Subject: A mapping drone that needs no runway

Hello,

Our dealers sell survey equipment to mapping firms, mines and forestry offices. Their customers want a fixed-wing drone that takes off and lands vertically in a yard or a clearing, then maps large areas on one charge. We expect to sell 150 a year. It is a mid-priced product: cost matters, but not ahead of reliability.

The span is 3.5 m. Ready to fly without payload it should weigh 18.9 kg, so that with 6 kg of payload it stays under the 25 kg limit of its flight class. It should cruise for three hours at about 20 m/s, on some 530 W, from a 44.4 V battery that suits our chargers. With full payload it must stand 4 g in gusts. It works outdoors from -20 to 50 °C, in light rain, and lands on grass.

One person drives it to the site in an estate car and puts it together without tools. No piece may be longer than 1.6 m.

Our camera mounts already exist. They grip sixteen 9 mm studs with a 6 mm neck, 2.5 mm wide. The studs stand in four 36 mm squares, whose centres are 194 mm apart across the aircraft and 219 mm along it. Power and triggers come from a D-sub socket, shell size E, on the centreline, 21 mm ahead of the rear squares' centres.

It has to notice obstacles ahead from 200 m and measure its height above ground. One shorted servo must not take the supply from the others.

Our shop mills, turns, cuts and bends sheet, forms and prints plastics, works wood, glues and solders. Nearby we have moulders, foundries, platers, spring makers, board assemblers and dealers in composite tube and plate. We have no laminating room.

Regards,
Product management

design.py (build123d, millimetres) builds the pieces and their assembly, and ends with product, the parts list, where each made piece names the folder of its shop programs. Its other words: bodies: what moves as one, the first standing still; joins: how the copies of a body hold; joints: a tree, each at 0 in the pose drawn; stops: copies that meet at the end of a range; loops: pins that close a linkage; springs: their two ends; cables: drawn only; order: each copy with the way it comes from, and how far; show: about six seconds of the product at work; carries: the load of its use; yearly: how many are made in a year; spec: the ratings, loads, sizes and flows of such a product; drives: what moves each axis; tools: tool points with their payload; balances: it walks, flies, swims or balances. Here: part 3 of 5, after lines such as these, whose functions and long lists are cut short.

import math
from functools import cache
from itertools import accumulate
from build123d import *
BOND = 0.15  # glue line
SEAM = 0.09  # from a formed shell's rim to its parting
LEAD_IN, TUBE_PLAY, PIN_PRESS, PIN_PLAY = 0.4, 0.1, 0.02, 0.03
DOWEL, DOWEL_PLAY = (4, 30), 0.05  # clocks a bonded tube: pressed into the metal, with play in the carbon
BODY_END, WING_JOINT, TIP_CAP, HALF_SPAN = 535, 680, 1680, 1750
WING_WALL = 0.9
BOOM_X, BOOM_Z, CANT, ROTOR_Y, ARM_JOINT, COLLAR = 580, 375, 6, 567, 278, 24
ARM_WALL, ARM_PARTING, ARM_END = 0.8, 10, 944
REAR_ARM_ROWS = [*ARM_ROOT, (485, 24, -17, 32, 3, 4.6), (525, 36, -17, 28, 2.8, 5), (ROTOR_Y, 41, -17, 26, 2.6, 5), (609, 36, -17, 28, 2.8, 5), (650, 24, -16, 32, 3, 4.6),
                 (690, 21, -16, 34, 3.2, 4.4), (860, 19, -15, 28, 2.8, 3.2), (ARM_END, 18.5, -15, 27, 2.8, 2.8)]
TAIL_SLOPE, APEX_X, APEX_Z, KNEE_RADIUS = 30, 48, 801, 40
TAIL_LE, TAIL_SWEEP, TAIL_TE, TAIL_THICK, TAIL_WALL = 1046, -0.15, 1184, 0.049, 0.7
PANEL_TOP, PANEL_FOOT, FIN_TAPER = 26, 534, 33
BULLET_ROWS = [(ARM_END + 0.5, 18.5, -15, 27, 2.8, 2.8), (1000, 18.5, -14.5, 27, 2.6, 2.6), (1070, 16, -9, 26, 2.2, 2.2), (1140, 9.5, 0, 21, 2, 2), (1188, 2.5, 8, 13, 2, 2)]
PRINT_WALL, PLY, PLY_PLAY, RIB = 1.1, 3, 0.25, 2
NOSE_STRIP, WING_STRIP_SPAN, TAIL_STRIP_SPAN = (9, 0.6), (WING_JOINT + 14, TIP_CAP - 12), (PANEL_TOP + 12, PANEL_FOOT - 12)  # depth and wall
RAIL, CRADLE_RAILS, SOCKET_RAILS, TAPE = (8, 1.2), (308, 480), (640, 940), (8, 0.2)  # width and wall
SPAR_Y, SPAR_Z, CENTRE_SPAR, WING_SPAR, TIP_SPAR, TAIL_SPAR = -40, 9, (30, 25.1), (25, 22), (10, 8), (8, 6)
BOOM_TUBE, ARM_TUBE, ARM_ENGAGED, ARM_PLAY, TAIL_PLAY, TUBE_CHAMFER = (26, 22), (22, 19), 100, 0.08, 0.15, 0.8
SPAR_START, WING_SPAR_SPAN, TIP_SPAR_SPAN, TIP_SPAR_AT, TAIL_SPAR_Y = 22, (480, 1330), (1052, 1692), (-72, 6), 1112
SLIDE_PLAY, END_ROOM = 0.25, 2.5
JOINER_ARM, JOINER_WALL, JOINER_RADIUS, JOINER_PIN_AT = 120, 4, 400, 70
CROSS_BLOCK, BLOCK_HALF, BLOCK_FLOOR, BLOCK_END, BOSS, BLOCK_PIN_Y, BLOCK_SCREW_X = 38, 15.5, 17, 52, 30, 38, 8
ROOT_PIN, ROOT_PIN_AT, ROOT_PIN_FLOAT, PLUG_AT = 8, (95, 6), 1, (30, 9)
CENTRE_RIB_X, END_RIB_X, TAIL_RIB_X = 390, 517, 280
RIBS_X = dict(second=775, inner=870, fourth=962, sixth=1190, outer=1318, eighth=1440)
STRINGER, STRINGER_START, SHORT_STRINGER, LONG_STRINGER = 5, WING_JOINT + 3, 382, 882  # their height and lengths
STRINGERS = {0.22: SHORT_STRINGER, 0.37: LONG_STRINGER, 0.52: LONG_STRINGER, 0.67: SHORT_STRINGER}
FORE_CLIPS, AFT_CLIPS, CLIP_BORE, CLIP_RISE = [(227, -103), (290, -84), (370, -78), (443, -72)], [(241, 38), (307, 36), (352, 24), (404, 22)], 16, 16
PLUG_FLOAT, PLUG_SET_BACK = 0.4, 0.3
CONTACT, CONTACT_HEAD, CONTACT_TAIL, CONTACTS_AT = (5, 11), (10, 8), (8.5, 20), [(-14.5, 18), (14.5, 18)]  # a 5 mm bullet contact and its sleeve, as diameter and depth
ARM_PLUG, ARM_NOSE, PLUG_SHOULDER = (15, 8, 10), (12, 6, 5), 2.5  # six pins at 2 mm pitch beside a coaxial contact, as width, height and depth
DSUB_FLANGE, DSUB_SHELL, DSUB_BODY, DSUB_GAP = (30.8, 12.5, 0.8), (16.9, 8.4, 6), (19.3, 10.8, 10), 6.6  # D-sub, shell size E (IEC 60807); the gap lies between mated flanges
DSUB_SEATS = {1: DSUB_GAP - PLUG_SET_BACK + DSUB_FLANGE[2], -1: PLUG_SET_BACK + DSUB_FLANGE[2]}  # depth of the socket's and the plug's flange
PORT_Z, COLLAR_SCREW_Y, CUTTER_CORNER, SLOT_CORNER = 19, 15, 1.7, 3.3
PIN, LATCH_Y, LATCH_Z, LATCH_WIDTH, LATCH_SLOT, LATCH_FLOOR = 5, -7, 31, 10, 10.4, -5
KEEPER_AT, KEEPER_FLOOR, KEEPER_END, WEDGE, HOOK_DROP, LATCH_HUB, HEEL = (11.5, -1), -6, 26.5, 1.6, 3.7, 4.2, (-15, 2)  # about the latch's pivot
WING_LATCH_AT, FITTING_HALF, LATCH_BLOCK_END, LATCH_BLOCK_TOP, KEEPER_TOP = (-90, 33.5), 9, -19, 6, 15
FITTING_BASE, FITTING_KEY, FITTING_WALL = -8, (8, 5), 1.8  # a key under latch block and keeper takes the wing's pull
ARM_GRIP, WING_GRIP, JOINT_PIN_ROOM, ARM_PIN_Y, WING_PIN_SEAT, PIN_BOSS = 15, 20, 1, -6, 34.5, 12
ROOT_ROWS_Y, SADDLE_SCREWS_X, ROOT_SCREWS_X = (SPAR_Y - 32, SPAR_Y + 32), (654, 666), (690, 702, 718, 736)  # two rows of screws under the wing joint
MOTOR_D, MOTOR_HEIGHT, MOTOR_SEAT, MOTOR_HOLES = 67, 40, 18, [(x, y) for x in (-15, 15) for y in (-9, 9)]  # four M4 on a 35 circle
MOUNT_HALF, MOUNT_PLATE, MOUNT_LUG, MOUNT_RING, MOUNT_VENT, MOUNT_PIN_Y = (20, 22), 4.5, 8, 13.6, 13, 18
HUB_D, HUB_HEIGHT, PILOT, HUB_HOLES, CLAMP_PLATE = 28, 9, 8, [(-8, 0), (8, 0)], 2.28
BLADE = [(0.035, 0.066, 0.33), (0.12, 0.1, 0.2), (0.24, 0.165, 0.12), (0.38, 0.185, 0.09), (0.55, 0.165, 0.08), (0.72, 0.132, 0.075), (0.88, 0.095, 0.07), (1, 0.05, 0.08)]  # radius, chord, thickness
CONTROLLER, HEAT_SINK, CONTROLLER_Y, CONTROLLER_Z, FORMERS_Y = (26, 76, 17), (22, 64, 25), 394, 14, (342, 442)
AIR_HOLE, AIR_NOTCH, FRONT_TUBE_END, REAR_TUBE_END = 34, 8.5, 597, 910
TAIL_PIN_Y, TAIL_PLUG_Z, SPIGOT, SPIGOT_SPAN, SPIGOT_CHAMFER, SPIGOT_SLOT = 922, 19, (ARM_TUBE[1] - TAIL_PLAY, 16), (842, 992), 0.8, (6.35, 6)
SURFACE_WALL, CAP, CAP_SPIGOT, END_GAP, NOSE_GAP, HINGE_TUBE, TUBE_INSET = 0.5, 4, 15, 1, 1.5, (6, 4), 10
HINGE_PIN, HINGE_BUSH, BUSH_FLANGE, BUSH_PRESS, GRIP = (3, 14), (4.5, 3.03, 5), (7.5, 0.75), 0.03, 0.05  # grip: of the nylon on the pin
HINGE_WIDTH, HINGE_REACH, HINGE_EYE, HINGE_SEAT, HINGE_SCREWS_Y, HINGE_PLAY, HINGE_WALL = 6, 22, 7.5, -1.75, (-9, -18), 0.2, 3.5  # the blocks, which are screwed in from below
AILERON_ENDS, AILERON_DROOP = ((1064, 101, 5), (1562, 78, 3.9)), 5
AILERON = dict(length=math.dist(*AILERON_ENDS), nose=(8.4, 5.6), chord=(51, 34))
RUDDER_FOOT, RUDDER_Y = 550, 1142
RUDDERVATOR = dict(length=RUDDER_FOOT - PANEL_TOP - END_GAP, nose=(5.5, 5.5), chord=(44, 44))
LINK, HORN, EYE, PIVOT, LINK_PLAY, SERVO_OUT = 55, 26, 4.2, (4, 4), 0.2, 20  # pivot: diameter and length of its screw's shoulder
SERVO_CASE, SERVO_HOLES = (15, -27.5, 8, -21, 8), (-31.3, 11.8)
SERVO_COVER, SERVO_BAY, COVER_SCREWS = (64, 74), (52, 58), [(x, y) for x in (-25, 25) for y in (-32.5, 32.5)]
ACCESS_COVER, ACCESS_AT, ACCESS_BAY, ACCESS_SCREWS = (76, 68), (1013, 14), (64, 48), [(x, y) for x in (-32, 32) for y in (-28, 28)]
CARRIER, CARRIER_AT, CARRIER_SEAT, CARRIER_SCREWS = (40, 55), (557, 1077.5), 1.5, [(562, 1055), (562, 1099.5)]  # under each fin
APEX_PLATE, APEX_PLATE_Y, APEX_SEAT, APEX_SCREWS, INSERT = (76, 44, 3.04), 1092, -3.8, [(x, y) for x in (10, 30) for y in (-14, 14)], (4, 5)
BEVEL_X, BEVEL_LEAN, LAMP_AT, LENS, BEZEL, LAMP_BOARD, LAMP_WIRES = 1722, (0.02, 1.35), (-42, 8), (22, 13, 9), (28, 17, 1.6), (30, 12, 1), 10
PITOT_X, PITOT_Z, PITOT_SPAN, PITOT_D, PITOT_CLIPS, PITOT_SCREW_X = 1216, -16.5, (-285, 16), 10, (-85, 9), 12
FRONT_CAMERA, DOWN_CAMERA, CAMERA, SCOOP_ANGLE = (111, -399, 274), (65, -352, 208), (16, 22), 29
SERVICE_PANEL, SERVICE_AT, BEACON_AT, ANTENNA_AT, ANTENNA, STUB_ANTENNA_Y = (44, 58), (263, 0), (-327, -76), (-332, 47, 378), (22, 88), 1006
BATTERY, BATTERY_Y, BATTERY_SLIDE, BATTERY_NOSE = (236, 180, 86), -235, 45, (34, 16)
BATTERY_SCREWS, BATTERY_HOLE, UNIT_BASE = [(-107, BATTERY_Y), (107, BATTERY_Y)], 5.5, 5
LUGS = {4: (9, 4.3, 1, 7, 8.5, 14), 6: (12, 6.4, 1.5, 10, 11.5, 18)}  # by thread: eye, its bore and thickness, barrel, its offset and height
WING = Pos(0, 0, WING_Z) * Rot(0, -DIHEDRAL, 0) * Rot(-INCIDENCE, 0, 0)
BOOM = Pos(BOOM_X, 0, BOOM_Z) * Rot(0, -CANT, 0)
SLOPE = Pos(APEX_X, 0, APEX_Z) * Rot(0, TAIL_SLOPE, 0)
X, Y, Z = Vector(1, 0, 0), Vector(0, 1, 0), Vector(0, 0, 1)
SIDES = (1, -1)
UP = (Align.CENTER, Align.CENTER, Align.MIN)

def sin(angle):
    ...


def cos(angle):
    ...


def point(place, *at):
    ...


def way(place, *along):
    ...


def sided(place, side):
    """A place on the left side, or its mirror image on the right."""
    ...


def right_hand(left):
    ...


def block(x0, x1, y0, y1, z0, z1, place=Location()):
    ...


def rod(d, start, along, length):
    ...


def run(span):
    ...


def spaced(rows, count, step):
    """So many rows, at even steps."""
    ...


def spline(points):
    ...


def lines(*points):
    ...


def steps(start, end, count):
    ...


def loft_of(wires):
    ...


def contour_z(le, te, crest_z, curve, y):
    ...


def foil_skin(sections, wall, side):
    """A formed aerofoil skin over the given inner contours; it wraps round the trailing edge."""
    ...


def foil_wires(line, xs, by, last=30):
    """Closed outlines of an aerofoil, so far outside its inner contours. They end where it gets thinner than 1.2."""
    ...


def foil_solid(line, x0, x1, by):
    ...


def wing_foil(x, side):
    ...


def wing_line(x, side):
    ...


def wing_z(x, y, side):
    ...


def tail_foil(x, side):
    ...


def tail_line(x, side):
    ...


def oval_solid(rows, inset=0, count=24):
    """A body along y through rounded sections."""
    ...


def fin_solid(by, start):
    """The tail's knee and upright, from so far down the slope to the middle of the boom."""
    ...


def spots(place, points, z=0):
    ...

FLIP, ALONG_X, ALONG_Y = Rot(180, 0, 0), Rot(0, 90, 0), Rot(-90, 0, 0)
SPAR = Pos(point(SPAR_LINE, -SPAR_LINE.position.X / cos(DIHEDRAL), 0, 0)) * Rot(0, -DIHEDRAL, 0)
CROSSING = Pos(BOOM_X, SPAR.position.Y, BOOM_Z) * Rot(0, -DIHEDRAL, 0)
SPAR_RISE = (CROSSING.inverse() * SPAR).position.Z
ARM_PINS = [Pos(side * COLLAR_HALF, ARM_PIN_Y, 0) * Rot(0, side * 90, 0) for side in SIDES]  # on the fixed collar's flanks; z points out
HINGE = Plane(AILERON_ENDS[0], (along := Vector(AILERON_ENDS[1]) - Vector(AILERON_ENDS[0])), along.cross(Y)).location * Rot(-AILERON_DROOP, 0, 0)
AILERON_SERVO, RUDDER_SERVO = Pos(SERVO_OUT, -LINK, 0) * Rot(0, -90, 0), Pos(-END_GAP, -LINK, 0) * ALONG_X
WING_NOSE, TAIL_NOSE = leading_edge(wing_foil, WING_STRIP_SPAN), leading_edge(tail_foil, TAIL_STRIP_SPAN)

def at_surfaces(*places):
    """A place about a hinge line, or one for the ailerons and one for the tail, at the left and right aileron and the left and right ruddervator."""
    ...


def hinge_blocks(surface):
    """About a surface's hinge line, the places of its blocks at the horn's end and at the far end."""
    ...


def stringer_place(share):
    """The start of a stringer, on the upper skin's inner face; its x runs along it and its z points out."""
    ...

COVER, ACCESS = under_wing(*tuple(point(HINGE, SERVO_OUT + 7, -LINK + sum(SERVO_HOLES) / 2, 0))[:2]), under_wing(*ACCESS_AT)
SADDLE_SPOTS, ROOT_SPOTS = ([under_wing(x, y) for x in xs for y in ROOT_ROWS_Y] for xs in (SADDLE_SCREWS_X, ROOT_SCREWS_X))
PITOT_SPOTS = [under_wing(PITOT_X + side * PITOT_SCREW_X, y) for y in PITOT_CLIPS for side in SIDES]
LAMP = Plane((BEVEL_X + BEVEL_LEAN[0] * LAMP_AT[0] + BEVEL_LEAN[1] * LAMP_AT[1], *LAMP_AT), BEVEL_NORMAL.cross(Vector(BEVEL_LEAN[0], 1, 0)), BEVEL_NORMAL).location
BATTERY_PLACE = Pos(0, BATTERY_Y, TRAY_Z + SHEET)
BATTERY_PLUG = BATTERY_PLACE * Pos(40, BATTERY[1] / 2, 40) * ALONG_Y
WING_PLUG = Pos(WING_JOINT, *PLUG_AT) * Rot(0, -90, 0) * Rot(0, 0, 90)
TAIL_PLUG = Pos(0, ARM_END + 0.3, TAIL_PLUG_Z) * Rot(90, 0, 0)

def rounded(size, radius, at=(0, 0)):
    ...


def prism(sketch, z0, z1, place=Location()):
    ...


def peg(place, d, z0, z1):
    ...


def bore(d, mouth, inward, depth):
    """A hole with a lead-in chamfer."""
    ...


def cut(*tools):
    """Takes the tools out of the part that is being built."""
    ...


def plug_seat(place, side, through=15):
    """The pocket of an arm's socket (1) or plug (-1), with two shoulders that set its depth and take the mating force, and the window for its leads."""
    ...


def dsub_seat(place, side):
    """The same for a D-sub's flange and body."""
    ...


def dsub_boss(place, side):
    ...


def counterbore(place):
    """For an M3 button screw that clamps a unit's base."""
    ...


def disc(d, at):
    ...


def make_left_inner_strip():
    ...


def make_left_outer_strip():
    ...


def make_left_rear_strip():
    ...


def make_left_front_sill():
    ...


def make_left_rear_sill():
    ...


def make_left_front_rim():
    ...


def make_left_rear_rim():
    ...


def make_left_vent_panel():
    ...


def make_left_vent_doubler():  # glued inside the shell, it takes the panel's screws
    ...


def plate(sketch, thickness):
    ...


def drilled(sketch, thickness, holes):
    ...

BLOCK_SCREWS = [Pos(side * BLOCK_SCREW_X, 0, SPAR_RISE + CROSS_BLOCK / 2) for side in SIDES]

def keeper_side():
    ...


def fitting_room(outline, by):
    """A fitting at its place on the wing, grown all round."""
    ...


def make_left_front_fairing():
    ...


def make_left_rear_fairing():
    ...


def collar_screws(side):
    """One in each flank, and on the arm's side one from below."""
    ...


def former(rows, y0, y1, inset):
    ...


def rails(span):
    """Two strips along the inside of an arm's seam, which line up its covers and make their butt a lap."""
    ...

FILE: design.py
def make_tail_socket():
    end, front = ARM_END - 0.2, SOCKET_RAILS[0] + 60
    with BuildPart() as part:
        add([former(REAR_ARM_ROWS, y0, y1, ARM_WALL + 0.2) for y0, y1 in ((end - ARM_PLUG[2] - 2, end), (884, 887), (front, front + 3))])
        add([peg(ALONG_Y, 26, 885, end - 1), peg(Pos(0, TAIL_PIN_Y, 0), 7.5, 0, 25), *rails(SOCKET_RAILS).solids()])
        cut(peg(ALONG_Y, ARM_TUBE[0] + 0.3, front - 1, REAR_TUBE_END), peg(ALONG_Y, SPIGOT[0] + 0.25, 880, 950), peg(Pos(0, TAIL_PIN_Y, 0), PIN + 0.25, -20, 30))
        cut(*plug_seat(TAIL_PLUG, 1), prism(rounded((22, 7), 3, (0, -TAIL_PLUG_Z + 1)), 880, 890, ALONG_Y), prism(rounded((30, 13), 4, (0, -21)), front - 1, front + 4, ALONG_Y))
    return part.part


def make_motor_mount():
    under = MOTOR_SEAT - MOUNT_PLATE
    with BuildPart() as part:
        with BuildSketch(Plane.XZ):
            reach = math.degrees(math.atan2(under, MOUNT_HALF[0]) - math.acos(MOUNT_RING / math.hypot(under, MOUNT_HALF[0])))
            x, z = MOUNT_RING * cos(reach), MOUNT_RING * sin(reach)
            with BuildLine():
                Polyline((x, z), (MOUNT_HALF[0], under), (MOUNT_HALF[0], MOTOR_SEAT), (-MOUNT_HALF[0], MOTOR_SEAT), (-MOUNT_HALF[0], under), (-x, z))
                ThreePointArc((-x, z), (0, -MOUNT_RING), (x, z))
            make_face()
        extrude(amount=MOUNT_HALF[1], both=True)
        cut(bore(ARM_TUBE[0] + TUBE_PLAY, -Y * MOUNT_HALF[1], Y, 50), *(rod(DOWEL[0] - PIN_PRESS, (0, side * MOUNT_PIN_Y, -20), Z, 40) for side in SIDES))
        cut(block(-30, 30, MOUNT_LUG - MOUNT_HALF[1], MOUNT_HALF[1] - MOUNT_LUG, -20, under))
        with Locations((0, 0, MOTOR_SEAT)):
            Hole(MOUNT_VENT / 2, MOUNT_PLATE)
            with Locations(*MOTOR_HOLES):
                Hole(2.25, MOUNT_PLATE)
    return part.part


def make_clamp_plate():
    return drilled(disc(HUB_D - 2, (0, 0)), CLAMP_PLATE, [(at, 3.4) for at in HUB_HOLES])


# Outer wings


def aileron_bay():
    """The cut-out for the aileron, in plan."""
    ends = [point(HINGE, x, -r - NOSE_GAP, 0) for x, r in zip((-END_GAP, AILERON["length"] + END_GAP), AILERON["nose"])]
    aft = way(HINGE, 0, 110, 0)
    with BuildSketch() as sketch:
        Polygon(*((p.X, p.Y) for p in (ends[0], ends[1], ends[1] + aft, ends[0] + aft)), align=None)
        fillet(sketch.vertices(), CUTTER_CORNER)
    return sketch.sketch


def hinge_window(place):
    """In the lower skin, under a hinge block; it opens into the aileron's bay."""
    inward = -math.copysign(1, place.position.X)
    with BuildSketch() as sketch, Locations(tuple(point(HINGE * place, inward, (HINGE_EYE / 2 - HINGE_REACH) / 2, -8))[:2]):
        RectangleRounded(HINGE_WIDTH + 3, HINGE_REACH + HINGE_EYE / 2 + 2, CUTTER_CORNER, rotation=math.degrees(math.atan2(*tuple(way(HINGE, 1, 0, 0))[1::-1])))
    return sketch.sketch


def wing_openings(side, pitot=False):
    if side > 0:
        return [aileron_bay(), rounded((42, 2 * FITTING_HALF + 1), CUTTER_CORNER, (WING_JOINT - 1, WING_LATCH_AT[0]))]
    hatches = [rounded([v + 0.8 for v in size], 4.4, tuple(place.position)[:2]) for size, place in ((SERVO_COVER, COVER), (ACCESS_COVER, ACCESS))]
    return [aileron_bay(), *hatches, *map(hinge_window, hinge_blocks(AILERON))] + [disc(6, (PITOT_X, PITOT_CLIPS[1]))] * pitot


def wing_holes(side, pitot=False):
    return [(place, 2.5) for place in ROOT_SPOTS + PITOT_SPOTS * pitot] * (side < 0)


def wing_skin(side, pitot=False):
    with BuildPart() as part:
        add(foil_skin([wing_line(x, side) for x in steps(WING_JOINT + 0.3, TIP_CAP - 0.3, 3)], WING_WALL, side))
        cut(*(prism(opening, -30, 50) for opening in wing_openings(side, pitot)), *(peg(place, d, -2, 1) for place, d in wing_holes(side, pitot)))
    return part.part


@cache
def make_left_upper_skin():
    return wing_skin(1)


def make_left_lower_skin():
    return wing_skin(-1, pitot=True)


def make_right_lower_skin():
    return right_hand(wing_skin(-1))


def wing_core(x0, x1):
    return foil_solid(wing_line, x0, x1, -BOND)

def hinge_core(x0, x1):
    """It runs on aft of the aileron's hinge."""
    return loft_of(foil_wires(wing_line, steps(x0, x1, 3), -BOND, 29))


def spanwise(d, at, x0, x1):
    return rod(d, (x0, *at), X, x1 - x0)


def nose_solid(line, span, edge, by):
    return foil_solid(line, span[0] - 20, span[1] + 20, by).moved(edge.inverse())


def nose_strip(line, span, edge):
    """It lies inside the leading edge, lines up the two skins, and makes their butt a lap."""
    depth, wall = NOSE_STRIP
    with BuildPart() as part:
        add(nose_solid(line, span, edge, -0.2) & block(0, run(span), -30, 30, -depth, 5))
        cut(nose_solid(line, span, edge, -0.2 - wall))
    return part.part


@cache
def make_left_nose_strip():
    return nose_strip(wing_line, WING_STRIP_SPAN, WING_NOSE)


def strip_room():
    return block(0, run(WING_STRIP_SPAN), -40, 40, -NOSE_STRIP[0] - 0.2, 10, WING_NOSE)


def stringer(length):
    return plate(rounded((length, STRINGER), 0.5), RIB)


def make_short_stringer():
    return stringer(SHORT_STRINGER)


def make_long_stringer():
    return stringer(LONG_STRINGER)


def stringer_rooms():
    return [block(-0.2, length + 0.5, -RIB / 2 - 0.2, RIB / 2 + 0.2, -STRINGER - 2 * BOND, 2, stringer_place(share)) for share, length in STRINGERS.items()]


def stringer_notches(x):
    """In a flat rib."""
    notches = []
    for share, length in STRINGERS.items():
        if x < STRINGER_START + length:
            place = stringer_place(share)
            at, up = point(place, (x + RIB / 2 - STRINGER_START) / way(place, 1, 0, 0).X, 0, 0), way(place, 0, 0, 1)
            with BuildSketch() as notch, Locations((at.Y, at.Z)):
                Rectangle(RIB + 0.4, 2 * (STRINGER + 2 * BOND), rotation=-math.degrees(math.atan2(up.Y, up.Z)))
            notches.append(notch.sketch)
    return notches


def make_wing_keeper():
    with BuildPart() as part:
        with BuildSketch(Plane.YZ):
            add(keeper_side())
            with Locations(KEEPER_AT):
                Circle((PIN - PIN_PRESS) / 2, mode=Mode.SUBTRACT)
        extrude(amount=FITTING_HALF, both=True)
        cut(block(-LATCH_SLOT / 2, LATCH_SLOT / 2, 0, KEEPER_END + 1, KEEPER_FLOOR, 20))
    return part.part


@cache
def make_left_root_rib():
    """It has the keeper's seat, and two rails that take the lower skin's screws."""
    x, end = WING_JOINT + 0.3, ROOT_SCREWS_X[-1] + 4
    with BuildPart() as part:
        add(wing_core(x, x + 12))
        cut(foil_solid(wing_line, x + 2.4, x + 14, -1.8))
        add([spanwise(WING_SPAR[0] + 5, (SPAR_Y, SPAR_Z), x + 1, x + 24), spanwise(ROOT_PIN + 4, ROOT_PIN_AT, x + 1, x + 20), dsub_boss(WING_PLUG, -1)])
        add(fitting_room(keeper_side(), FITTING_WALL) & foil_solid(wing_line, x + 1, x + 30, -2 * BOND))
        add([block(x + 1, end, y - 3, y + 3, -20, wing_z(x, y, -1) + 7) & wing_core(x, end + 1) for y in ROOT_ROWS_Y])
        cut(fitting_room(keeper_side(), BOND), *dsub_seat(WING_PLUG, -1), *stringer_rooms(), *(peg(place, 1.7, -9, 0) for place in ROOT_SPOTS))
        cut(spanwise(WING_SPAR[0] + 0.3, (SPAR_Y, SPAR_Z), x - 1, x + 30), spanwise(ROOT_PIN + 0.15, ROOT_PIN_AT, x - 1, x + 30))
    return part.part


def flat_rib(foil, line, x, end, holes):
    """Seen from the tip: y along, z up. It runs from the nose strip to y = end."""
    start = max(foil(at, 1)[0][0] for at in (x, x + RIB)) + NOSE_STRIP[0] + 0.3
    thinner = min((x, x + RIB), key=lambda at: foil(at, 1)[2])
    with BuildSketch() as sketch:
        add(Face(foil_wires(line, [thinner], -BOND, 26)[0].moved(Plane.YZ.offset(thinner).location.inverse())))
        with Locations((start, 0)):
            Rectangle(end - start, 100, align=(Align.MIN, Align.CENTER), mode=Mode.INTERSECT)
        for hole in holes:
            add(hole, mode=Mode.SUBTRACT)
    return plate(sketch.sketch, RIB)


def wing_rib(x):
    """The ribs stand 90 to 130 apart, and carry the stringers that keep the upper skin from buckling."""
    spar, past = disc(WING_SPAR[0] + SLIDE_PLAY, (SPAR_Y, SPAR_Z)), x + RIB - AILERON_ENDS[0][0]
    if past < 0:
        return flat_rib(wing_foil, wing_line, x, 125, [spar, rounded((50, 18), 8, (-92, 8)), rounded((56, 18), 8, (16, 8)), *stringer_notches(x)])
    return flat_rib(wing_foil, wing_line, x, web_line(past).Y - RIB - 0.3, [spar, disc(TIP_SPAR[0] + SLIDE_PLAY, TIP_SPAR_AT), rounded((40, 12), 5, (8, 7)), *stringer_notches(x)])


def web_line(along):
    """A point on the rear face of the web ahead of the aileron, so far along its hinge."""
    r0, r1 = AILERON["nose"]
    return point(HINGE, along, -(r0 + (r1 - r0) * along / AILERON["length"]) - NOSE_GAP - 1, 0)


def make_second_rib():
    return wing_rib(RIBS_X["second"])


def make_inner_rib():
    return wing_rib(RIBS_X["inner"])


def make_fourth_rib():
    return wing_rib(RIBS_X["fourth"])


def make_sixth_rib():
    return wing_rib(RIBS_X["sixth"])


def make_outer_rib():
    return wing_rib(RIBS_X["outer"])


def make_eighth_rib():
    return wing_rib(RIBS_X["eighth"])


WEB = Plane((*tuple(web_line(0))[:2], 0), (along := Vector(*tuple(web_line(100) - web_line(0))[:2], 0)), along.cross(Z)).location


def make_wing_web():
    stations = [(s, point(WEB, s, 0, 0)) for s in steps(0, AILERON["length"], 6)]
    with BuildSketch() as sketch:
        Polygon(*((s, wing_z(p.X, p.Y, side) - side * 0.15) for side in (-1, 1) for s, p in stations[::-side]), align=None)
    return plate(sketch.sketch, RIB)


def servo_seat(place):
    """The room and pilot holes for a servo, and the slot for its arm."""
    return [block(-7.7, 7.7, SERVO_CASE[1] - 0.2, SERVO_CASE[2] + 0.2, -23, 8.5, place), block(-30, 30, -12, 12, 8, 13, place), *(peg(place * Pos(0, y, 0), 1.7, -7, 0.1) for y in SERVO_HOLES)]


def make_hinge_block():
    """The bush is pressed into its reamed eye up to the flange, which the control surface keeps there. Two screws free it, and the surface drops out with its blocks."""
    r = HINGE_EYE / 2
    with BuildPart() as part:
        with BuildSketch(Plane.YZ) as profile:
            with BuildLine():
                Polyline((0, -r), (-HINGE_REACH, -r), (-HINGE_REACH, HINGE_SEAT), (-r, HINGE_SEAT), (-r, 0))
                ThreePointArc((-r, 0), (r, 0), (0, -r))
            make_face()
            fillet([v for v in profile.vertices() if math.dist((v.X, v.Y), (-r, HINGE_SEAT)) < 0.01], CUTTER_CORNER)
            Circle(HINGE_BUSH[0] / 2, mode=Mode.SUBTRACT)  # the plain bearing's standard H7 seat
        extrude(amount=HINGE_WIDTH / 2, both=True)
        with Locations(*((0, y, HINGE_SEAT) for y in HINGE_SCREWS_Y)):
            Hole(1.2, r)
    return part.part


def hinge_pad(place, out):
    """Round a hinge block's seat; out is the way along the place's x that leads away from the control surface."""
    return block(*sorted((-out * (HINGE_WIDTH / 2 - 0.5), out * (HINGE_WIDTH / 2 + HINGE_WALL))), -HINGE_REACH - 2, HINGE_EYE / 2 + HINGE_WALL, -20, 20, place)


def hinge_seat(place, top=HINGE_EYE / 2 + HINGE_PLAY):
    """Open below, with the pilot holes for the block's screws."""
    half, r = HINGE_WIDTH / 2 + HINGE_PLAY, HINGE_EYE / 2 + HINGE_PLAY
    return [block(-half, half, -HINGE_REACH - HINGE_PLAY, 0, -20, HINGE_SEAT, place), block(-half, half, -r - CUTTER_CORNER, r, -20, top, place),
            *(peg(spot, 1.7, 0, 5.3) for spot in spots(place, [(0, y) for y in HINGE_SCREWS_Y], HINGE_SEAT))]


@cache
def make_left_servo_rib():  # with the frames of the two covers
    x, covers = AILERON_ENDS[0][0], ((COVER, SERVO_COVER, SERVO_BAY, COVER_SCREWS), (ACCESS, ACCESS_COVER, ACCESS_BAY, ACCESS_SCREWS))
    hinge = HINGE * hinge_blocks(AILERON)[0]
    with BuildPart() as part:
        add(hinge_core(x - 30, x + 15))
        add(block(-END_GAP - 4.5, -END_GAP - 0.1, -300, 100, -60, 60, HINGE) + hinge_pad(hinge, -1), mode=Mode.INTERSECT)
        for place, size, bay, screws in covers:
            cut(prism(rounded([v + 2 for v in size], 5), -2, 5, place))
            add(prism(rounded([v + 8 for v in size], 8), -3, -PRINT_WALL, place))
            add([peg(spot, 6.5, -7, -2) for spot in spots(place, screws)])
        for place, size, bay, screws in covers:
            cut(prism(rounded(bay, 3), -8, 5, place), *(peg(spot, 1.7, -8, 0) for spot in spots(place, screws)))
        cut(*(spanwise(d, at, x - 30, x + 20) for d, at in ((WING_SPAR[0] + SLIDE_PLAY, (SPAR_Y, SPAR_Z)), (TIP_SPAR[0] + 0.3, TIP_SPAR_AT), (18, (-9, 10)), (15, (-102, 6)))))
        cut(*hinge_seat(hinge, 20), strip_room(), *stringer_rooms())
    return part.part


@cache
def make_left_hinge_rib():
    x, end, hinge = AILERON_ENDS[1][0], AILERON["length"] + END_GAP, HINGE * hinge_blocks(AILERON)[1]
    with BuildPart() as part:
        add(hinge_core(x - 20, x + 15))
        add(block(end + 0.1, end + 4.5, -300, 100, -60, 60, HINGE) + hinge_pad(hinge, 1), mode=Mode.INTERSECT)
        cut(*hinge_seat(hinge, 20), spanwise(TIP_SPAR[0] + SLIDE_PLAY, TIP_SPAR_AT, x - 30, x + 20), strip_room(), *stringer_rooms())
        cut(prism(rounded((76, 13), 6, (-12, 6.5)), x - 30, x + 20, Plane.YZ.location))
    return part.part


@cache
def make_left_servo_cover():
    """It carries the servo, which comes out with it; its rim locates it in the rib's frame."""
    hinge, rim_size = COVER.inverse() * HINGE, [v - 0.5 for v in SERVO_BAY]
    with BuildPart() as part:
        add(prism(rounded(SERVO_COVER, 4), -PRINT_WALL, 0))
        add(prism(rounded(rim_size, 3) - rounded([v - 4 for v in rim_size], 1.5), -5.5, -1))
        add(block(SERVO_OUT, SERVO_OUT + 6, -200, 0, -30, 4, hinge) & prism(rounded([v - 1 for v in rim_size], 3), -40, -0.5))
        cut(*servo_seat(hinge * AILERON_SERVO), *(peg(place, 2.5, -2, 1) for place in spots(Location(), COVER_SCREWS)))
    return part.part


def make_access_cover():
    """Under it lie the plugs of servo, lamp and pitot; the left one carries the compass, which comes out with it."""
    rim_size = [v - 0.5 for v in ACCESS_BAY]
    with BuildPart() as part:
        add(prism(rounded(ACCESS_COVER, 4), -PRINT_WALL, 0))
        add(prism(rounded(rim_size, 3) - rounded([v - 3 for v in rim_size], 1.5), -3.5, -1))
        cut(*(peg(place, 2.5, -2, 1) for place in spots(Location(), ACCESS_SCREWS)))
    return part.part


@cache
def make_left_tip_cap():
    beyond = lambda depth: block(-300, 300, -300, 300, -depth, 100, LAMP)
    with BuildPart() as part:
        add(foil_solid(wing_line, TIP_CAP, HALF_SPAN + 10, WING_WALL))
        add(wing_core(TIP_CAP - 10, TIP_CAP + 2))
        cut(beyond(0), foil_solid(wing_line, TIP_CAP - 12, TIP_CAP + 3, -1.4), foil_solid(wing_line, TIP_CAP + 5, HALF_SPAN + 10, WING_WALL - PRINT_WALL) - beyond(1.6))
        add(spanwise(TIP_SPAR[0] + 3, TIP_SPAR_AT, TIP_CAP - 6, TIP_SPAR_SPAN[1] + END_ROOM + 1.5))
        cut(spanwise(TIP_SPAR[0] + SLIDE_PLAY, TIP_SPAR_AT, TIP_CAP - 12, TIP_SPAR_SPAN[1] + END_ROOM))
        cut(prism(rounded((76, 12), 5, (-15, 6)), TIP_CAP, TIP_CAP + 7, Plane.YZ.location), prism(rounded((7, 8), 2, (0, LAMP_WIRES)), -3, 1, LAMP))
    return part.part


def make_lens():
    with BuildPart() as part:
        for inset, mode in ((0, Mode.ADD), (1, Mode.SUBTRACT)):
            a, b, c = (v - inset for v in LENS)
            add(loft_of([Wire([Edge.make_ellipse(b * cos(t), a * cos(t), Plane.XY.offset(c * sin(t) - inset * (t == 0) * 0.2))]) for t in (0, 15, 30, 45, 60, 72, 82)]), mode=mode)
    return part.part


def make_lamp_bezel():
    with BuildPart() as part:
        with BuildSketch():
            Ellipse(BEZEL[1], BEZEL[0])
            Ellipse(LENS[1] + BOND, LENS[0] + BOND, mode=Mode.SUBTRACT)
        extrude(amount=BEZEL[2])
        chamfer(part.faces().sort_by(Axis.Z)[-1].outer_wire().edges(), BEZEL[2] / 2)
    return part.part


def pitot_spots(y):
    return [place for place in PITOT_SPOTS if abs(place.position.Y - y) < 1]


def pitot_clip(y, blind):
    half = PITOT_SCREW_X + 4
    with BuildPart() as part:
        add([block(PITOT_X - 7, PITOT_X + 7, y - 9, y + 9, PITOT_Z, 0), block(PITOT_X - half, PITOT_X + half, y - 9, y + 9, wing_z(PITOT_X, y, -1) - 3, 0), rod(14, (PITOT_X, y - 9, PITOT_Z), Y, 18)])
        cut(foil_solid(wing_line, PITOT_X - 30, PITOT_X + 30, WING_WALL + 0.15), rod(PITOT_D + 0.2, (PITOT_X, y - 20, PITOT_Z), Y, PITOT_SPAN[1] - y + 20 if blind else 40))
        cut(*[rod(5, (PITOT_X, y, PITOT_Z), Z, 20)] * blind, *(peg(place, d, low, 6) for place in pitot_spots(y) for d, low in ((2.5, -1), (4.8, 1.6))))
    return part.part


def pitot_doubler(y, lead):
    """Glued inside the skin, it takes a clip's screws."""
    half, width = PITOT_SCREW_X + 4, 5.5 if lead else 4
    with BuildPart() as part:
        add(block(PITOT_X - half, PITOT_X + half, y - width, y + width, -20, wing_z(PITOT_X, y, -1) + 6) & wing_core(PITOT_X - 30, PITOT_X + 30))
        cut(*[rod(7, (PITOT_X, y, PITOT_Z), Z, 30)] * lead, *(peg(place, 1.7, -9, 0) for place in pitot_spots(y)))
    return part.part


def make_pitot_doubler():
    return pitot_doubler(PITOT_CLIPS[0], False)


def make_foot_doubler():
    return pitot_doubler(PITOT_CLIPS[1], True)


def make_pitot_clip():
    return pitot_clip(PITOT_CLIPS[0], False)


def make_pitot_foot():
    return pitot_clip(PITOT_CLIPS[1], True)


# Control surfaces


def surface_edges(surface, x, by, side, base=0):
    """Round nose and flat flank of a control surface, so far outside its skin's inner face, from its middle plane round to that plane again."""
    r, chord = (a + (b - a) * x / surface["length"] for a, b in (surface["nose"], surface["chord"]))
    flank, r = math.degrees(math.asin(r / chord)), r - SURFACE_WALL + by
    start = math.degrees(math.asin(base / r))
    nose = [Vector(x, -r * cos(t), side * r * sin(t)) for t in steps(start, 90 + flank, 2)]
    return [Edge.make_three_point_arc(*nose), *lines(nose[2], Vector(x, (r - base * cos(flank)) / sin(flank), side * base))]


def surface_span(surface):
    return CAP + 0.2, surface["length"] - CAP - 0.2


def surface_half(surface, span, by, side):
    halves = [surface_edges(surface, x, by, side) for x in span]
    return loft_of([Wire([nose, flank, *lines(flank @ 1, nose @ 0)]) for nose, flank in halves])


def surface_solid(surface, span, by):
    """Both halves in one, with a blunt trailing edge."""
    wires = []
    for x in span:
        (nose, upper), (_, lower) = (surface_edges(surface, x, by, side, 0.55) for side in SIDES)
        wires.append(Wire([Edge.make_three_point_arc(upper @ 0, (x, -nose.radius, 0), lower @ 0), lower, *lines(lower @ 1, upper @ 1), upper]))
    return loft_of(wires)


def surface_skin(surface, side):
    start, end = surface_span(surface)
    with BuildPart() as part:
        add(surface_half(surface, (start, end), SURFACE_WALL, side))
        split(bisect_by=Plane.XY.offset(side * SEAM), keep=Keep.TOP if side > 0 else Keep.BOTTOM)
        cut(surface_half(surface, (start - 2, end + 2), 0, side))
    return part.part


def surface_cap(surface, horn):
    """The cap at the horn's end or at the far end, with a spigot that the skins are bonded on."""
    at = (lambda s: s) if horn else (lambda s: surface["length"] - s)
    with BuildPart() as part:
        add(surface_solid(surface, (at(0), at(CAP)), SURFACE_WALL))
        add(surface_solid(surface, (at(CAP - 1), at(CAP + CAP_SPIGOT)), -0.15))
        if horn:
            with BuildSketch(Plane.YZ):
                Polygon((-EYE, -HORN), (EYE, -HORN), (12, -1), (-3, -1), align=None)
                with Locations((0, -HORN)):
                    Circle(EYE)
            extrude(amount=CAP)
            cut(spanwise(4, (0, -HORN), -1, 10))  # for an M3 insert
        floor = TUBE_INSET if horn else TUBE_INSET - END_ROOM / 2  # the tube is bonded in the horn, and slides in the other cap
        cut(spanwise(HINGE_TUBE[0] + 0.15, (0, 0), *sorted((at(floor), at(CAP + CAP_SPIGOT + 1)))), spanwise(HINGE_PIN[0] - GRIP, (0, 0), -1, surface["length"] + 1))
    return part.part


def surface_rib(surface):
    """Holds the skins round the tube at mid-span."""
    middle = surface["length"] / 2
    with BuildPart() as part:
        add(surface_solid(surface, (middle - 3, middle + 3), -0.15))
        cut(spanwise(HINGE_TUBE[0] + 0.15, (0, 0), 0, surface["length"]))
    return part.part


def make_aileron_skin_a():
    return surface_skin(AILERON, 1)


def make_aileron_skin_b():
    return surface_skin(AILERON, -1)


@cache
def make_left_aileron_horn():
    return surface_cap(AILERON, True)


def make_aileron_cap():
    return surface_cap(AILERON, False)


def make_aileron_rib():
    return surface_rib(AILERON)


def make_ruddervator_skin():
    return surface_skin(RUDDERVATOR, 1)


@cache
def make_right_ruddervator_horn():
    return surface_cap(RUDDERVATOR, True)


def make_ruddervator_cap():
    return surface_cap(RUDDERVATOR, False)


def make_ruddervator_rib():
    return surface_rib(RUDDERVATOR)


# Tail

PANEL_EDGE = RUDDER_Y - RUDDERVATOR["nose"][0] - NOSE_GAP
TAIL_SPAR_SPAN = (6.2, RUDDER_FOOT + END_GAP + 1.8)
TAIL_SERVO = SLOPE.inverse() * at_surfaces(RUDDER_SERVO)[2]
FIN_HINGE, APEX_HINGE = (SLOPE.inverse() * at_surfaces(place)[2] for place in hinge_blocks(RUDDERVATOR))


def tail_skin(side):
    with BuildPart() as part:
        add(foil_skin([tail_line(x, side) for x in steps(PANEL_TOP + 0.3, PANEL_FOOT - 0.3, 3)], TAIL_WALL, side))
        split(bisect_by=Plane.XZ.offset(-PANEL_EDGE), keep=Keep.TOP)
    return part.part


def make_tail_skin_a():
    return tail_skin(1)


def make_tail_skin_b():
    return tail_skin(-1)


def make_tail_web():
    half = lambda x: contour_z(*tail_foil(x, 1), PANEL_EDGE - 1) - 0.15
    with BuildSketch() as sketch:
        Polygon(*((x, side * half(x)) for side in (-1, 1) for x in steps(PANEL_TOP + 12, PANEL_FOOT - 12, 6)[::-side]), align=None)
    return plate(sketch.sketch, RIB)


def make_tail_rib():
    return flat_rib(tail_foil, tail_line, TAIL_RIB_X, PANEL_EDGE - RIB - 1.2, [disc(TAIL_SPAR[0] + SLIDE_PLAY, (TAIL_SPAR_Y, 0)), rounded((56, 8), 3.5, (1066, 0))])


def make_tail_nose_strip():
    return nose_strip(tail_line, TAIL_STRIP_SPAN, TAIL_NOSE)


@cache
def make_left_fin():
    boom, wall = SLOPE.inverse() * BOOM, RUDDER_FOOT + END_GAP
    socket = peg(boom * ALONG_Y, SPIGOT[0] + 4, ARM_END + 5, SPIGOT_SPAN[1] + 2)
    web = block(wall, 900, TAIL_SPAR_Y - 0.8, TAIL_SPAR_Y + 0.8, -300, 100)  # carries the spar on through the knee
    key = block(-SPIGOT_SLOT[0] / 2 + 0.1, SPIGOT_SLOT[0] / 2 - 0.1, SPIGOT_SPAN[1] - SPIGOT_SLOT[1] / 2 + 0.2, SPIGOT_SPAN[1] + 1, -20, 20, boom)  # clocks the spigot
    with BuildPart() as part:
        add(foil_solid(tail_line, PANEL_FOOT - 10, PANEL_FOOT + 2, -0.15))
        add(fin_solid(TAIL_WALL, PANEL_FOOT))
        add(oval_solid(BULLET_ROWS, 0, 12).moved(boom))
        cut(foil_solid(tail_line, PANEL_FOOT - 12, wall, -1.3) - spanwise(TAIL_SPAR[0] + 3.5, (TAIL_SPAR_Y, 0), PANEL_FOOT - 2, wall + 1))
        cut(block(PANEL_FOOT - 20, wall - 0.1, PANEL_EDGE, TAIL_TE + 10, -20, 20))
        cut(fin_solid(TAIL_WALL - PRINT_WALL, wall + 4) - socket - web, prism(rounded([v + 0.5 for v in CARRIER], 3, CARRIER_AT), -20, 7.8))
        add([peg(place, 6.5, CARRIER_SEAT, contour_z(*tail_foil(x, 1), y) + 0.1) for place, (x, y) in zip(spots(Location(), CARRIER_SCREWS), CARRIER_SCREWS)])
        cut(*(peg(place, 1.7, 0, CARRIER_SEAT + 5.5) for place in spots(Location(), CARRIER_SCREWS)))
        cut(oval_solid([(ARM_END + ARM_PLUG[2] + 2.5, *BULLET_ROWS[0][1:]), *BULLET_ROWS[1:]], PRINT_WALL + 0.1, 12).moved(boom) - socket)
        add(hinge_pad(FIN_HINGE, 1) & foil_solid(tail_line, wall - 5, wall + 15, 0.2))
        cut(spanwise(TAIL_SPAR[0] + 0.2, (TAIL_SPAR_Y, 0), PANEL_FOOT - 3, wall + 2), *hinge_seat(FIN_HINGE))
        cut(peg(boom * ALONG_Y, SPIGOT[0] + 0.25, ARM_END, SPIGOT_SPAN[1]) - key, *plug_seat(boom * TAIL_PLUG, -1))
    return part.part


@cache
def make_left_servo_carrier():
    """A piece of the fin's underside that carries the ruddervator's servo, and comes out with it."""
    span, wall = (PANEL_FOOT, CARRIER_AT[0] + CARRIER[0]), RUDDER_FOOT + END_GAP
    with BuildPart() as part:
        add(prism(rounded(CARRIER, 3, CARRIER_AT), -20, -7))
        add([block(wall, wall + 6, CARRIER_AT[1] - CARRIER[1] / 2 + 1, CARRIER_AT[1] + CARRIER[1] / 2 - 1, -8, 3.5), *(peg(place, 7.5, -8, CARRIER_SEAT) for place in spots(Location(), CARRIER_SCREWS))])
        add(foil_solid(tail_line, *span, TAIL_WALL), mode=Mode.INTERSECT)
        cut(*servo_seat(TAIL_SERVO), *(peg(place, d, -20, top) for place in spots(Location(), CARRIER_SCREWS) for d, top in ((2.5, 5), (4.7, CARRIER_SEAT - 2))))
    return part.part


STUB_ANTENNA = sided(BOOM, -1) * Pos(0, STUB_ANTENNA_Y, 0) * Rot(0, -CANT, 0) * FLIP


def make_right_fin():
    socket = sided(SLOPE, -1).inverse() * STUB_ANTENNA
    with BuildPart() as part:
        add(right_hand(make_left_fin()))
        add(peg(socket, 11, 10, 16))
        cut(peg(socket, 6.5, 5, 20))
    return part.part


@cache
def make_left_apex():
    level = SLOPE.inverse() * Pos(0, 0, APEX_Z)

    def solid(by, start, end):
        corner, foot = foil_wires(tail_line, (0, end), by, 30 if by > 0 else 27)
        return Solid.make_loft([corner.moved(level * Pos(start, 0, 0)), corner.moved(Rot(0, -TAIL_SLOPE / 2, 0)), foot], ruled=True)
    seat, spar = level * Pos(0, APEX_PLATE_Y, APEX_SEAT), (TAIL_SPAR_Y, 0)
    rails = [block(0, 90, y - 4, y + 4, -60, 20, seat) for y in sorted({y for _, y in APEX_SCREWS})]
    with BuildPart() as part:
        add(solid(TAIL_WALL, BOND / 2, PANEL_TOP))
        add(foil_solid(tail_line, PANEL_TOP - 2, PANEL_TOP + 10, -0.15))
        cut(solid(TAIL_WALL - PRINT_WALL, 2, PANEL_TOP - 5) - rails, foil_solid(tail_line, PANEL_TOP, PANEL_TOP + 12, -1.3), block(PANEL_TOP, PANEL_TOP + 20, PANEL_EDGE, TAIL_TE + 10, -20, 20))
        add([block(1, APEX_PLATE[0] / 2 + 2, -APEX_PLATE[1] / 2 - 1.5, APEX_PLATE[1] / 2 + 1.5, -1.8, 1.6, seat), spanwise(TAIL_SPAR[0] + 2.4, spar, 2, PANEL_TOP + 10)])
        cut(prism(rounded([v + 0.6 for v in APEX_PLATE], 4), -5, 0, seat), *(peg(place, INSERT[0], -1, INSERT[1] + 1.5) for place in spots(seat, APEX_SCREWS)))
        cut(spanwise(TAIL_SPAR[0] + SLIDE_PLAY, spar, TAIL_SPAR_SPAN[0] - END_ROOM, PANEL_TOP + 11))
        add(hinge_pad(APEX_HINGE, -1) & foil_solid(tail_line, PANEL_TOP - 15, PANEL_TOP + 5, 0.2))
        cut(*hinge_seat(APEX_HINGE))
        cut(*(spanwise(d, (y, 0), PANEL_TOP - 8, PANEL_TOP + 1) for d, y in ((7, APEX_PLATE_Y - 30), (7, APEX_PLATE_Y), (4, RUDDER_Y + 10))))  # they let the powder out
    return part.part


def make_apex_plate():
    return drilled(rounded(APEX_PLATE, 4), APEX_PLATE[2], [((side * x, y), 3.4) for side in SIDES for x, y in APEX_SCREWS])


def make_tail_spigot():
    with BuildPart() as part:
        add(tube(SPIGOT, run(SPIGOT_SPAN)))
        chamfer([e for e in part.edges().filter_by(GeomType.CIRCLE) if e.radius > SPIGOT[1] / 2 + 1], SPIGOT_CHAMFER)
        cut(rod(PIN + 0.1, (0, -20, TAIL_PIN_Y - SPIGOT_SPAN[0]), Y, 40))
        with BuildSketch(Plane.XZ), Locations((0, run(SPIGOT_SPAN))):
            SlotOverall(2 * SPIGOT_SLOT[1], SPIGOT_SLOT[0], rotation=90)
        extrude(amount=20, both=True, mode=Mode.SUBTRACT)
    return part.part


# Right-hand twins


def make_right_vent_panel():
    return right_hand(make_left_vent_panel())


def make_right_vent_doubler():
    return right_hand(make_left_vent_doubler())


def make_right_inner_strip():
    return right_hand(make_left_inner_strip())


def make_right_outer_strip():
    return right_hand(make_left_outer_strip())


def make_right_rear_strip():
    return right_hand(make_left_rear_strip())


def make_right_nose_strip():
    return right_hand(make_left_nose_strip())


def make_right_front_sill():
    return right_hand(make_left_front_sill())


def make_right_rear_sill():
    return right_hand(make_left_rear_sill())


def make_right_front_rim():
    return right_hand(make_left_front_rim())


def make_right_rear_rim():
    return right_hand(make_left_rear_rim())


def make_right_front_fairing():
    return right_hand(make_left_front_fairing())


def make_right_rear_fairing():
    return right_hand(make_left_rear_fairing())


def make_right_upper_skin():
    return right_hand(make_left_upper_skin())


def make_right_root_rib():
    return right_hand(make_left_root_rib())


def make_right_servo_rib():
    return right_hand(make_left_servo_rib())


def make_right_hinge_rib():
    return right_hand(make_left_hinge_rib())


def make_right_servo_cover():
    return right_hand(make_left_servo_cover())


def make_right_tip_cap():
    return right_hand(make_left_tip_cap())


def make_right_aileron_horn():
    return right_hand(make_left_aileron_horn())


def make_right_servo_carrier():
    return right_hand(make_left_servo_carrier())


def make_right_apex():
    return right_hand(make_left_apex())


def make_left_ruddervator_horn():
    return right_hand(make_right_ruddervator_horn())


# Bought parts


def centre_spar():
    """About the middle of the spar's line, drilled for the joiner's pin, the cross block's screws and the wing's ball-lock pin."""
    with BuildPart() as part:
        add(plug_tube(CENTRE_SPAR, run(CENTRE_SPAR_SPAN), mouth=True).moved(Pos(CENTRE_SPAR_SPAN[0], 0, 0) * ALONG_X))
        cut(rod(DOWEL[0] + DOWEL_PLAY, (JOINER_PIN_AT, -20, 0), Y, 40), *(peg(SPAR.inverse() * CROSSING * place, 3.1, -10, 0) for place in BLOCK_SCREWS), peg(SPAR.inverse() * CROSSING, PIN + JOINT_PIN_ROOM, SPAR_RISE, 30))
    return part.part


def plug_tube(size, length, nose=False, mouth=False):
    """With a lead-in outside its start, or inside its end."""
    with BuildPart() as part:
        add(tube(size, length))
        if nose:
            chamfer(part.faces().sort_by(Axis.Z)[0].outer_wire().edges(), TUBE_CHAMFER)
        if mouth:
            chamfer(part.faces().sort_by(Axis.Z)[-1].inner_wires()[0].edges(), TUBE_CHAMFER / 2)
    return part.part


def clocked_tube(size, span, side, pins):
    """About the boom's origin, drilled for its pins and for the screws of its collar, which reach into its wall. An arm's tube is ground where it plugs in."""
    ground = ARM_ENGAGED * (side > 0)
    with BuildPart() as part:
        add(plug_tube(size, run(span) - ground, mouth=True).moved(Pos(0, span[0] + ground, 0) * ALONG_Y))
        if ground:
            add(plug_tube((size[0] - ARM_PLAY, size[1]), ground, nose=True).moved(Pos(0, span[0], 0) * ALONG_Y))
        cut(*(peg(Pos(0, ARM_JOINT, 0) * place, 3.1, -14, 0) for place in collar_screws(side)), *(rod(DOWEL[0] + DOWEL_PLAY, (0, y, -20), Z, 40) for y in pins))
        cut(*(peg(Pos(0, ARM_JOINT, 0) * place, PIN + (0.1 if ground else JOINT_PIN_ROOM), -15, 0) for place in ARM_PINS))
    return part.part


def boom_tube(span):
    return clocked_tube(BOOM_TUBE, span, -1, [span[0] - BLOCK_FLOOR - 0.2 + BLOCK_PIN_Y])


def arm_tube(span):
    return clocked_tube(ARM_TUBE, span, 1, [ROTOR_Y + side * MOUNT_PIN_Y for side in SIDES])


def wing_spar():
    """About the middle of the spar's line, drilled from above for its ball-lock pin."""
    start = (SPAR.inverse() * WING * Pos(WING_SPAR_SPAN[0], SPAR_Y, SPAR_Z)).position.X
    with BuildPart() as part:
        add(plug_tube(WING_SPAR, run(WING_SPAR_SPAN), nose=True).moved(Pos(start, 0, 0) * ALONG_X))
        cut(peg(SPAR.inverse() * CROSSING, PIN + 0.1, SPAR_RISE, 30))
    return part.part

def tube(size, length):
    with BuildPart() as part:
        Cylinder(size[0] / 2, length, align=UP)
        Cylinder(size[1] / 2, length, align=UP, mode=Mode.SUBTRACT)
    return part.part


def turned(*profile):
    with BuildPart() as part:
        with BuildSketch(Plane.XZ):
            Polygon(*profile, align=None)
        revolve(axis=Axis.Z)
    return part.part


def cap_screw(d, length):
    r = {3: 2.75, 4: 3.5, 6: 5}[d]
    with BuildPart() as part:
        add(turned((0, -length), (d / 2 - 0.4, -length), (d / 2, 0.4 - length), (d / 2, 0), (r, 0), (r, d - 0.3), (r - 0.3, d), (0, d)))
        with BuildSketch(Plane.XY.offset(d)):
            RegularPolygon({3: 2.5, 4: 3, 6: 5}[d] / 2, 6, major_radius=False)
        extrude(amount=-0.55 * d, mode=Mode.SUBTRACT)
    return part.part


def button_screw(length):
    with BuildPart() as part:
        add(turned((0, -length), (1.15, -length), (1.5, 0.35 - length), (1.5, 0), (2.85, 0), (2.85, 0.25), (2.3, 1), (1.3, 1.65), (0, 1.65)))
        with BuildSketch(Plane.XY.offset(1.65)):
            RegularPolygon(1, 6, major_radius=False)
        extrude(amount=-1, mode=Mode.SUBTRACT)
    return part.part


def tapping_screw(d, length):
    with BuildPart() as part:
        add(turned((0, -length), (0.1 * d, -length), (d / 2, 0.8 * d - length), (d / 2, 0), (0.95 * d, 0), (0.95 * d, 0.48 * d), (0.63 * d, 0.83 * d), (0, 0.83 * d)))
        with Locations((0, 0, 0.83 * d)):
            for turn in (0, 90):
                Box(d, 0.2 * d, 0.7 * d, rotation=(0, 0, turn), mode=Mode.SUBTRACT)
    return part.part


def dowel(d, length):
    return turned((0, 0), (0.4 * d, 0), (d / 2, 0.1 * d), (d / 2, length - 0.1 * d), (0.4 * d, length), (0, length))


def motor_stator():
    """Base, bearing tube with its two outer rings, and the wound stack of 24 teeth."""
    with BuildPart() as part:
        add(turned((8, 0), (28, 0), (28, 3), (21, 7), (11, 7), (11, 13), (19, 13), (19, 31), (6.7, 31), (6.7, 26), (7.5, 26), (7.5, 7), (6.7, 7), (6.7, 2), (8, 2)))
        with Locations((0, 0, 22)), PolarLocations(23.4, 24):
            Box(10, 4, 21)
        with Locations(*((x, y, 7) for x, y in MOTOR_HOLES)):
            Hole(2, 7)
    return part.part


def motor_rotor():
    """Bell with its magnet ring, and the shaft with two inner bearing rings."""
    r, h = MOTOR_D / 2, MOTOR_HEIGHT
    with BuildPart() as part:
        add(turned((0, 0.8), (7.5, 0.8), (7.5, 1.8), (6.65, 1.8), (6.65, 7), (4, 7), (4, 26), (6.65, 26), (6.65, 31.1), (11, 31.1), (11, 34), (29, 35), (29, 12), (31.5, 12), (31.5, 8), (r, 8), (r, h - 2), (r - 2, h),
                   (PILOT / 2 - 0.025, h), (PILOT / 2 - 0.025, h + 7), (0, h + 7)))
        with BuildSketch(Plane.XY.offset(h)), PolarLocations(22, 6):
            SlotOverall(15, 9, rotation=90)
        extrude(amount=-7, mode=Mode.SUBTRACT)
        with Locations(*((x, y, h) for x, y in HUB_HOLES)):
            Hole(1.5, 7.5)
    return part.part


def propeller(size, hand):
    """Two blades. With hand 1 it pulls along +z when it turns anticlockwise about +z."""
    radius, sections = size[0] / 2, []
    for share, chord, thick in spaced(BLADE, 12, lambda a, b: (b[0] - a[0]) ** 0.8):
        r, c = share * radius, chord * radius
        angle = min(math.degrees(math.atan(size[1] / (2 * math.pi * r))), 22 * min(1, share / 0.14) ** 2)
        place = Pos(r, 0, 0.4 * HUB_HEIGHT) * Rot(hand * angle, 0, 0)
        faces = [[point(place, 0, hand * c * (0.45 - u), c * (0.14 * u * (1 - u) + side * thick * 1.3 * math.sqrt(u) * (1 - u)) - (side < 0) * 0.6 * u) for u in ((k / 8) ** 2 for k in range(9))] for side in SIDES]
        sections.append(Wire([spline(faces[0]), *lines(faces[0][-1], faces[1][-1]), spline(faces[1])]))
    blade = loft_of(sections)
    with BuildPart() as part:
        Cylinder(HUB_D / 2, HUB_HEIGHT, align=UP)
        add([blade, blade.rotate(Axis.Z, 180)])
        cut(peg(Location(), PILOT, -1, 20), *(peg(place, 3.2, -1, 20) for place in spots(Location(), HUB_HOLES)))
    return part.part


def unit(size, holes=(), fins=0, threaded=False):
    """A boxed unit that stands on z = 0, with counterbored holes for M3 screws, or M3 threads from below."""
    with BuildPart() as part:
        extrude(rounded(size, 4), size[2])
        for place in spots(Location(), holes):
            cut(*([peg(place, 3, 0, 10)] if threaded else counterbore(place)))
        if fins:
            with Locations((0, 0, size[2])), GridLocations(0, size[1] / (fins + 1), 1, fins):
                Box(size[0], size[1] / (fins + 1) / 2, size[2] / 2, mode=Mode.SUBTRACT)
    return part.part


def motor_controller():
    with BuildPart() as part:
        add(unit(CONTROLLER))
        extrude(rounded(HEAT_SINK, 2), HEAT_SINK[2])
        with Locations((0, 0, HEAT_SINK[2])), GridLocations(4, 0, 4, 1):
            Box(2, HEAT_SINK[1], 6, mode=Mode.SUBTRACT)
    return part.part


def battery():
    with BuildPart() as part:
        add(unit(BATTERY))
        chamfer(part.edges().filter_by(Plane.XY), 3)
        cut(*(peg(Pos(x, y - BATTERY_Y, 0), BATTERY_HOLE, 0, BATTERY[2]) for x, y in BATTERY_SCREWS))
        cut(prism(rounded([v - 0.04 for v in BATTERY_NOSE], 4.98), -10, 1, BATTERY_PLACE.inverse() * BATTERY_PLUG), *(prism(rounded((100, 14), 6, (0, y)), BATTERY[2] - 12, BATTERY[2]) for y in (-16, 16)))
    return part.part


def battery_plug():
    with BuildPart() as part:
        add([prism(rounded(BATTERY_NOSE, 5), -10, 0), prism(rounded([v + 4 for v in BATTERY_NOSE], 6), 0, 18)])
    return part.part


def servo_case():
    width, y0, y1, z0, z1 = SERVO_CASE
    with BuildPart() as part:
        add(prism(rounded((width, y1 - y0), 1.5, (0, (y0 + y1) / 2)), z0, z1))
        add(prism(rounded((12, SERVO_HOLES[1] - SERVO_HOLES[0] + 5.4), 2, (0, sum(SERVO_HOLES) / 2)), 0, 2))
        cut(peg(Location(), 6.06, 0, z1), *(peg(Pos(0, y, 0), 2.4, 0, 2) for y in SERVO_HOLES))
    return part.part


def servo_arm():
    with BuildPart() as part:
        with BuildSketch(Plane.XY.offset(9)):
            Circle(5)
            with Locations((0, HORN / 2)):
                SlotCenterToCenter(HORN, 7, rotation=90)
            with Locations((0, HORN)):
                Circle(1.5, mode=Mode.SUBTRACT)
        extrude(amount=3)
        add(peg(Location(), 6, 0.05, 9))
    return part.part


def link_rod():
    with BuildPart() as part:
        with BuildSketch(), Locations((0, 0), (0, LINK)):
            Circle(4)
            Circle((PIVOT[0] + PIN_PLAY) / 2, mode=Mode.SUBTRACT)
        extrude(amount=PIVOT[1] - 2 * LINK_PLAY)
        add(rod(2.5, (0, 3, PIVOT[1] / 2 - LINK_PLAY), Y, LINK - 6))
    return part.part


def connector(male):
    """Half of an arm's signal plug, set back from the joint plane z = 0. The nose has a lead-in."""
    with BuildPart() as part:
        add(prism(rounded(ARM_PLUG, 2), *((-ARM_PLUG[2], -PLUG_SET_BACK) if male else (PLUG_SET_BACK, ARM_PLUG[2]))))
        if male:
            add(prism(rounded(ARM_NOSE, 1), -1, ARM_NOSE[2]))
            chamfer(part.faces().sort_by(Axis.Z)[-1].edges(), 0.8)
        else:
            cut(prism(rounded([v + 0.2 for v in ARM_NOSE], 1), -1, ARM_NOSE[2] + 0.5))
    return part.part


def power_contact(male):
    """One pole of an arm's supply in its sleeve, with a solder cup for 12 AWG."""
    (r, reach), (head, seat), (tail, end) = ((d / 2, depth) for d, depth in (CONTACT, CONTACT_HEAD, CONTACT_TAIL))
    sleeve = [(head, PLUG_SET_BACK), (head, seat), (tail, seat), (tail, end), (0, end)]
    if male:
        return turned((0, reach), (r - 1, reach), (r, reach - 1.5), (r, -PLUG_SET_BACK), *((x, -z) for x, z in sleeve))
    return turned((0, reach + 1), (r + 0.03, reach + 1), (r + 0.03, 1), (r + 0.7, PLUG_SET_BACK), *sleeve)


def d_shape(by):
    with BuildSketch() as sketch:
        Trapezoid(DSUB_SHELL[0] + 1.2 + 2 * by, DSUB_SHELL[1] + 2 * by, 80)
        fillet(sketch.vertices(), 2.5 + by)
    return sketch.sketch


def dsub(male):
    """The plug's shell goes over the socket's nose. Its pins are left out"""
    side = -1 if male else 1
    seat, face = side * DSUB_SEATS[side], side * (DSUB_SEATS[side] - DSUB_FLANGE[2])
    with BuildPart() as part:
        add([prism(rounded(DSUB_FLANGE, 1.8), face, seat), prism(rounded(DSUB_BODY, 2), seat, seat + side * DSUB_BODY[2])])
        add(prism(d_shape(0.4) - d_shape(0) if male else d_shape(-0.15), face, face - side * DSUB_SHELL[2]))
    return part.part


def ring_lug(thread):
    eye, hole, thick, barrel, offset, height = LUGS[thread]
    with BuildPart() as part:
        add(tube((eye, hole), thick))
        add([block(-3, 3, -offset, -hole / 2 - 0.8, 0, thick), rod(barrel, (0, -offset, 0), Z, height)])
    return part.part


def cable_clip():
    with BuildPart() as part:
        with BuildSketch(Plane.YZ):
            with Locations((0, -CLIP_RISE)):
                Circle(CLIP_BORE / 2 + 1.2)
            Polygon((-4, -10), (4, -10), (2.5, 0), (-2.5, 0), align=None)
            with Locations((0, -CLIP_RISE)):
                Circle(CLIP_BORE / 2, mode=Mode.SUBTRACT)
                Rectangle(1, CLIP_BORE, align=(Align.CENTER, Align.MAX), mode=Mode.SUBTRACT)  # it springs open here
        extrude(amount=3, both=True)
        Hole(0.85, 6.8)
    return part.part


def service_panel():
    with BuildPart() as part:
        add([prism(rounded(SERVICE_PANEL, 4), 0.5, 3), prism(rounded([v - 8 for v in SERVICE_PANEL], 3), -12, 1)])
        cut(prism(rounded([v - 12 for v in SERVICE_PANEL], 2), 1, 4))
        add(peg(Pos(0, 8, 0), 14, 0, 3))
    return part.part


def camera():
    r, length = CAMERA[0] / 2, CAMERA[1]
    return turned((0, -length), (r, -length), (r, 0), (r - 1.5, 0), (r - 3, -1.5), (0, -0.8))


def pitot():
    r, length = PITOT_D / 2, PITOT_SPAN[1] - PITOT_SPAN[0] - 0.2
    return turned((1, 0), (2, 0), (3.6, 4), (4, 12), (4, 85), (r, 90), (r, length), (0, length), (0, 60), (1, 60))
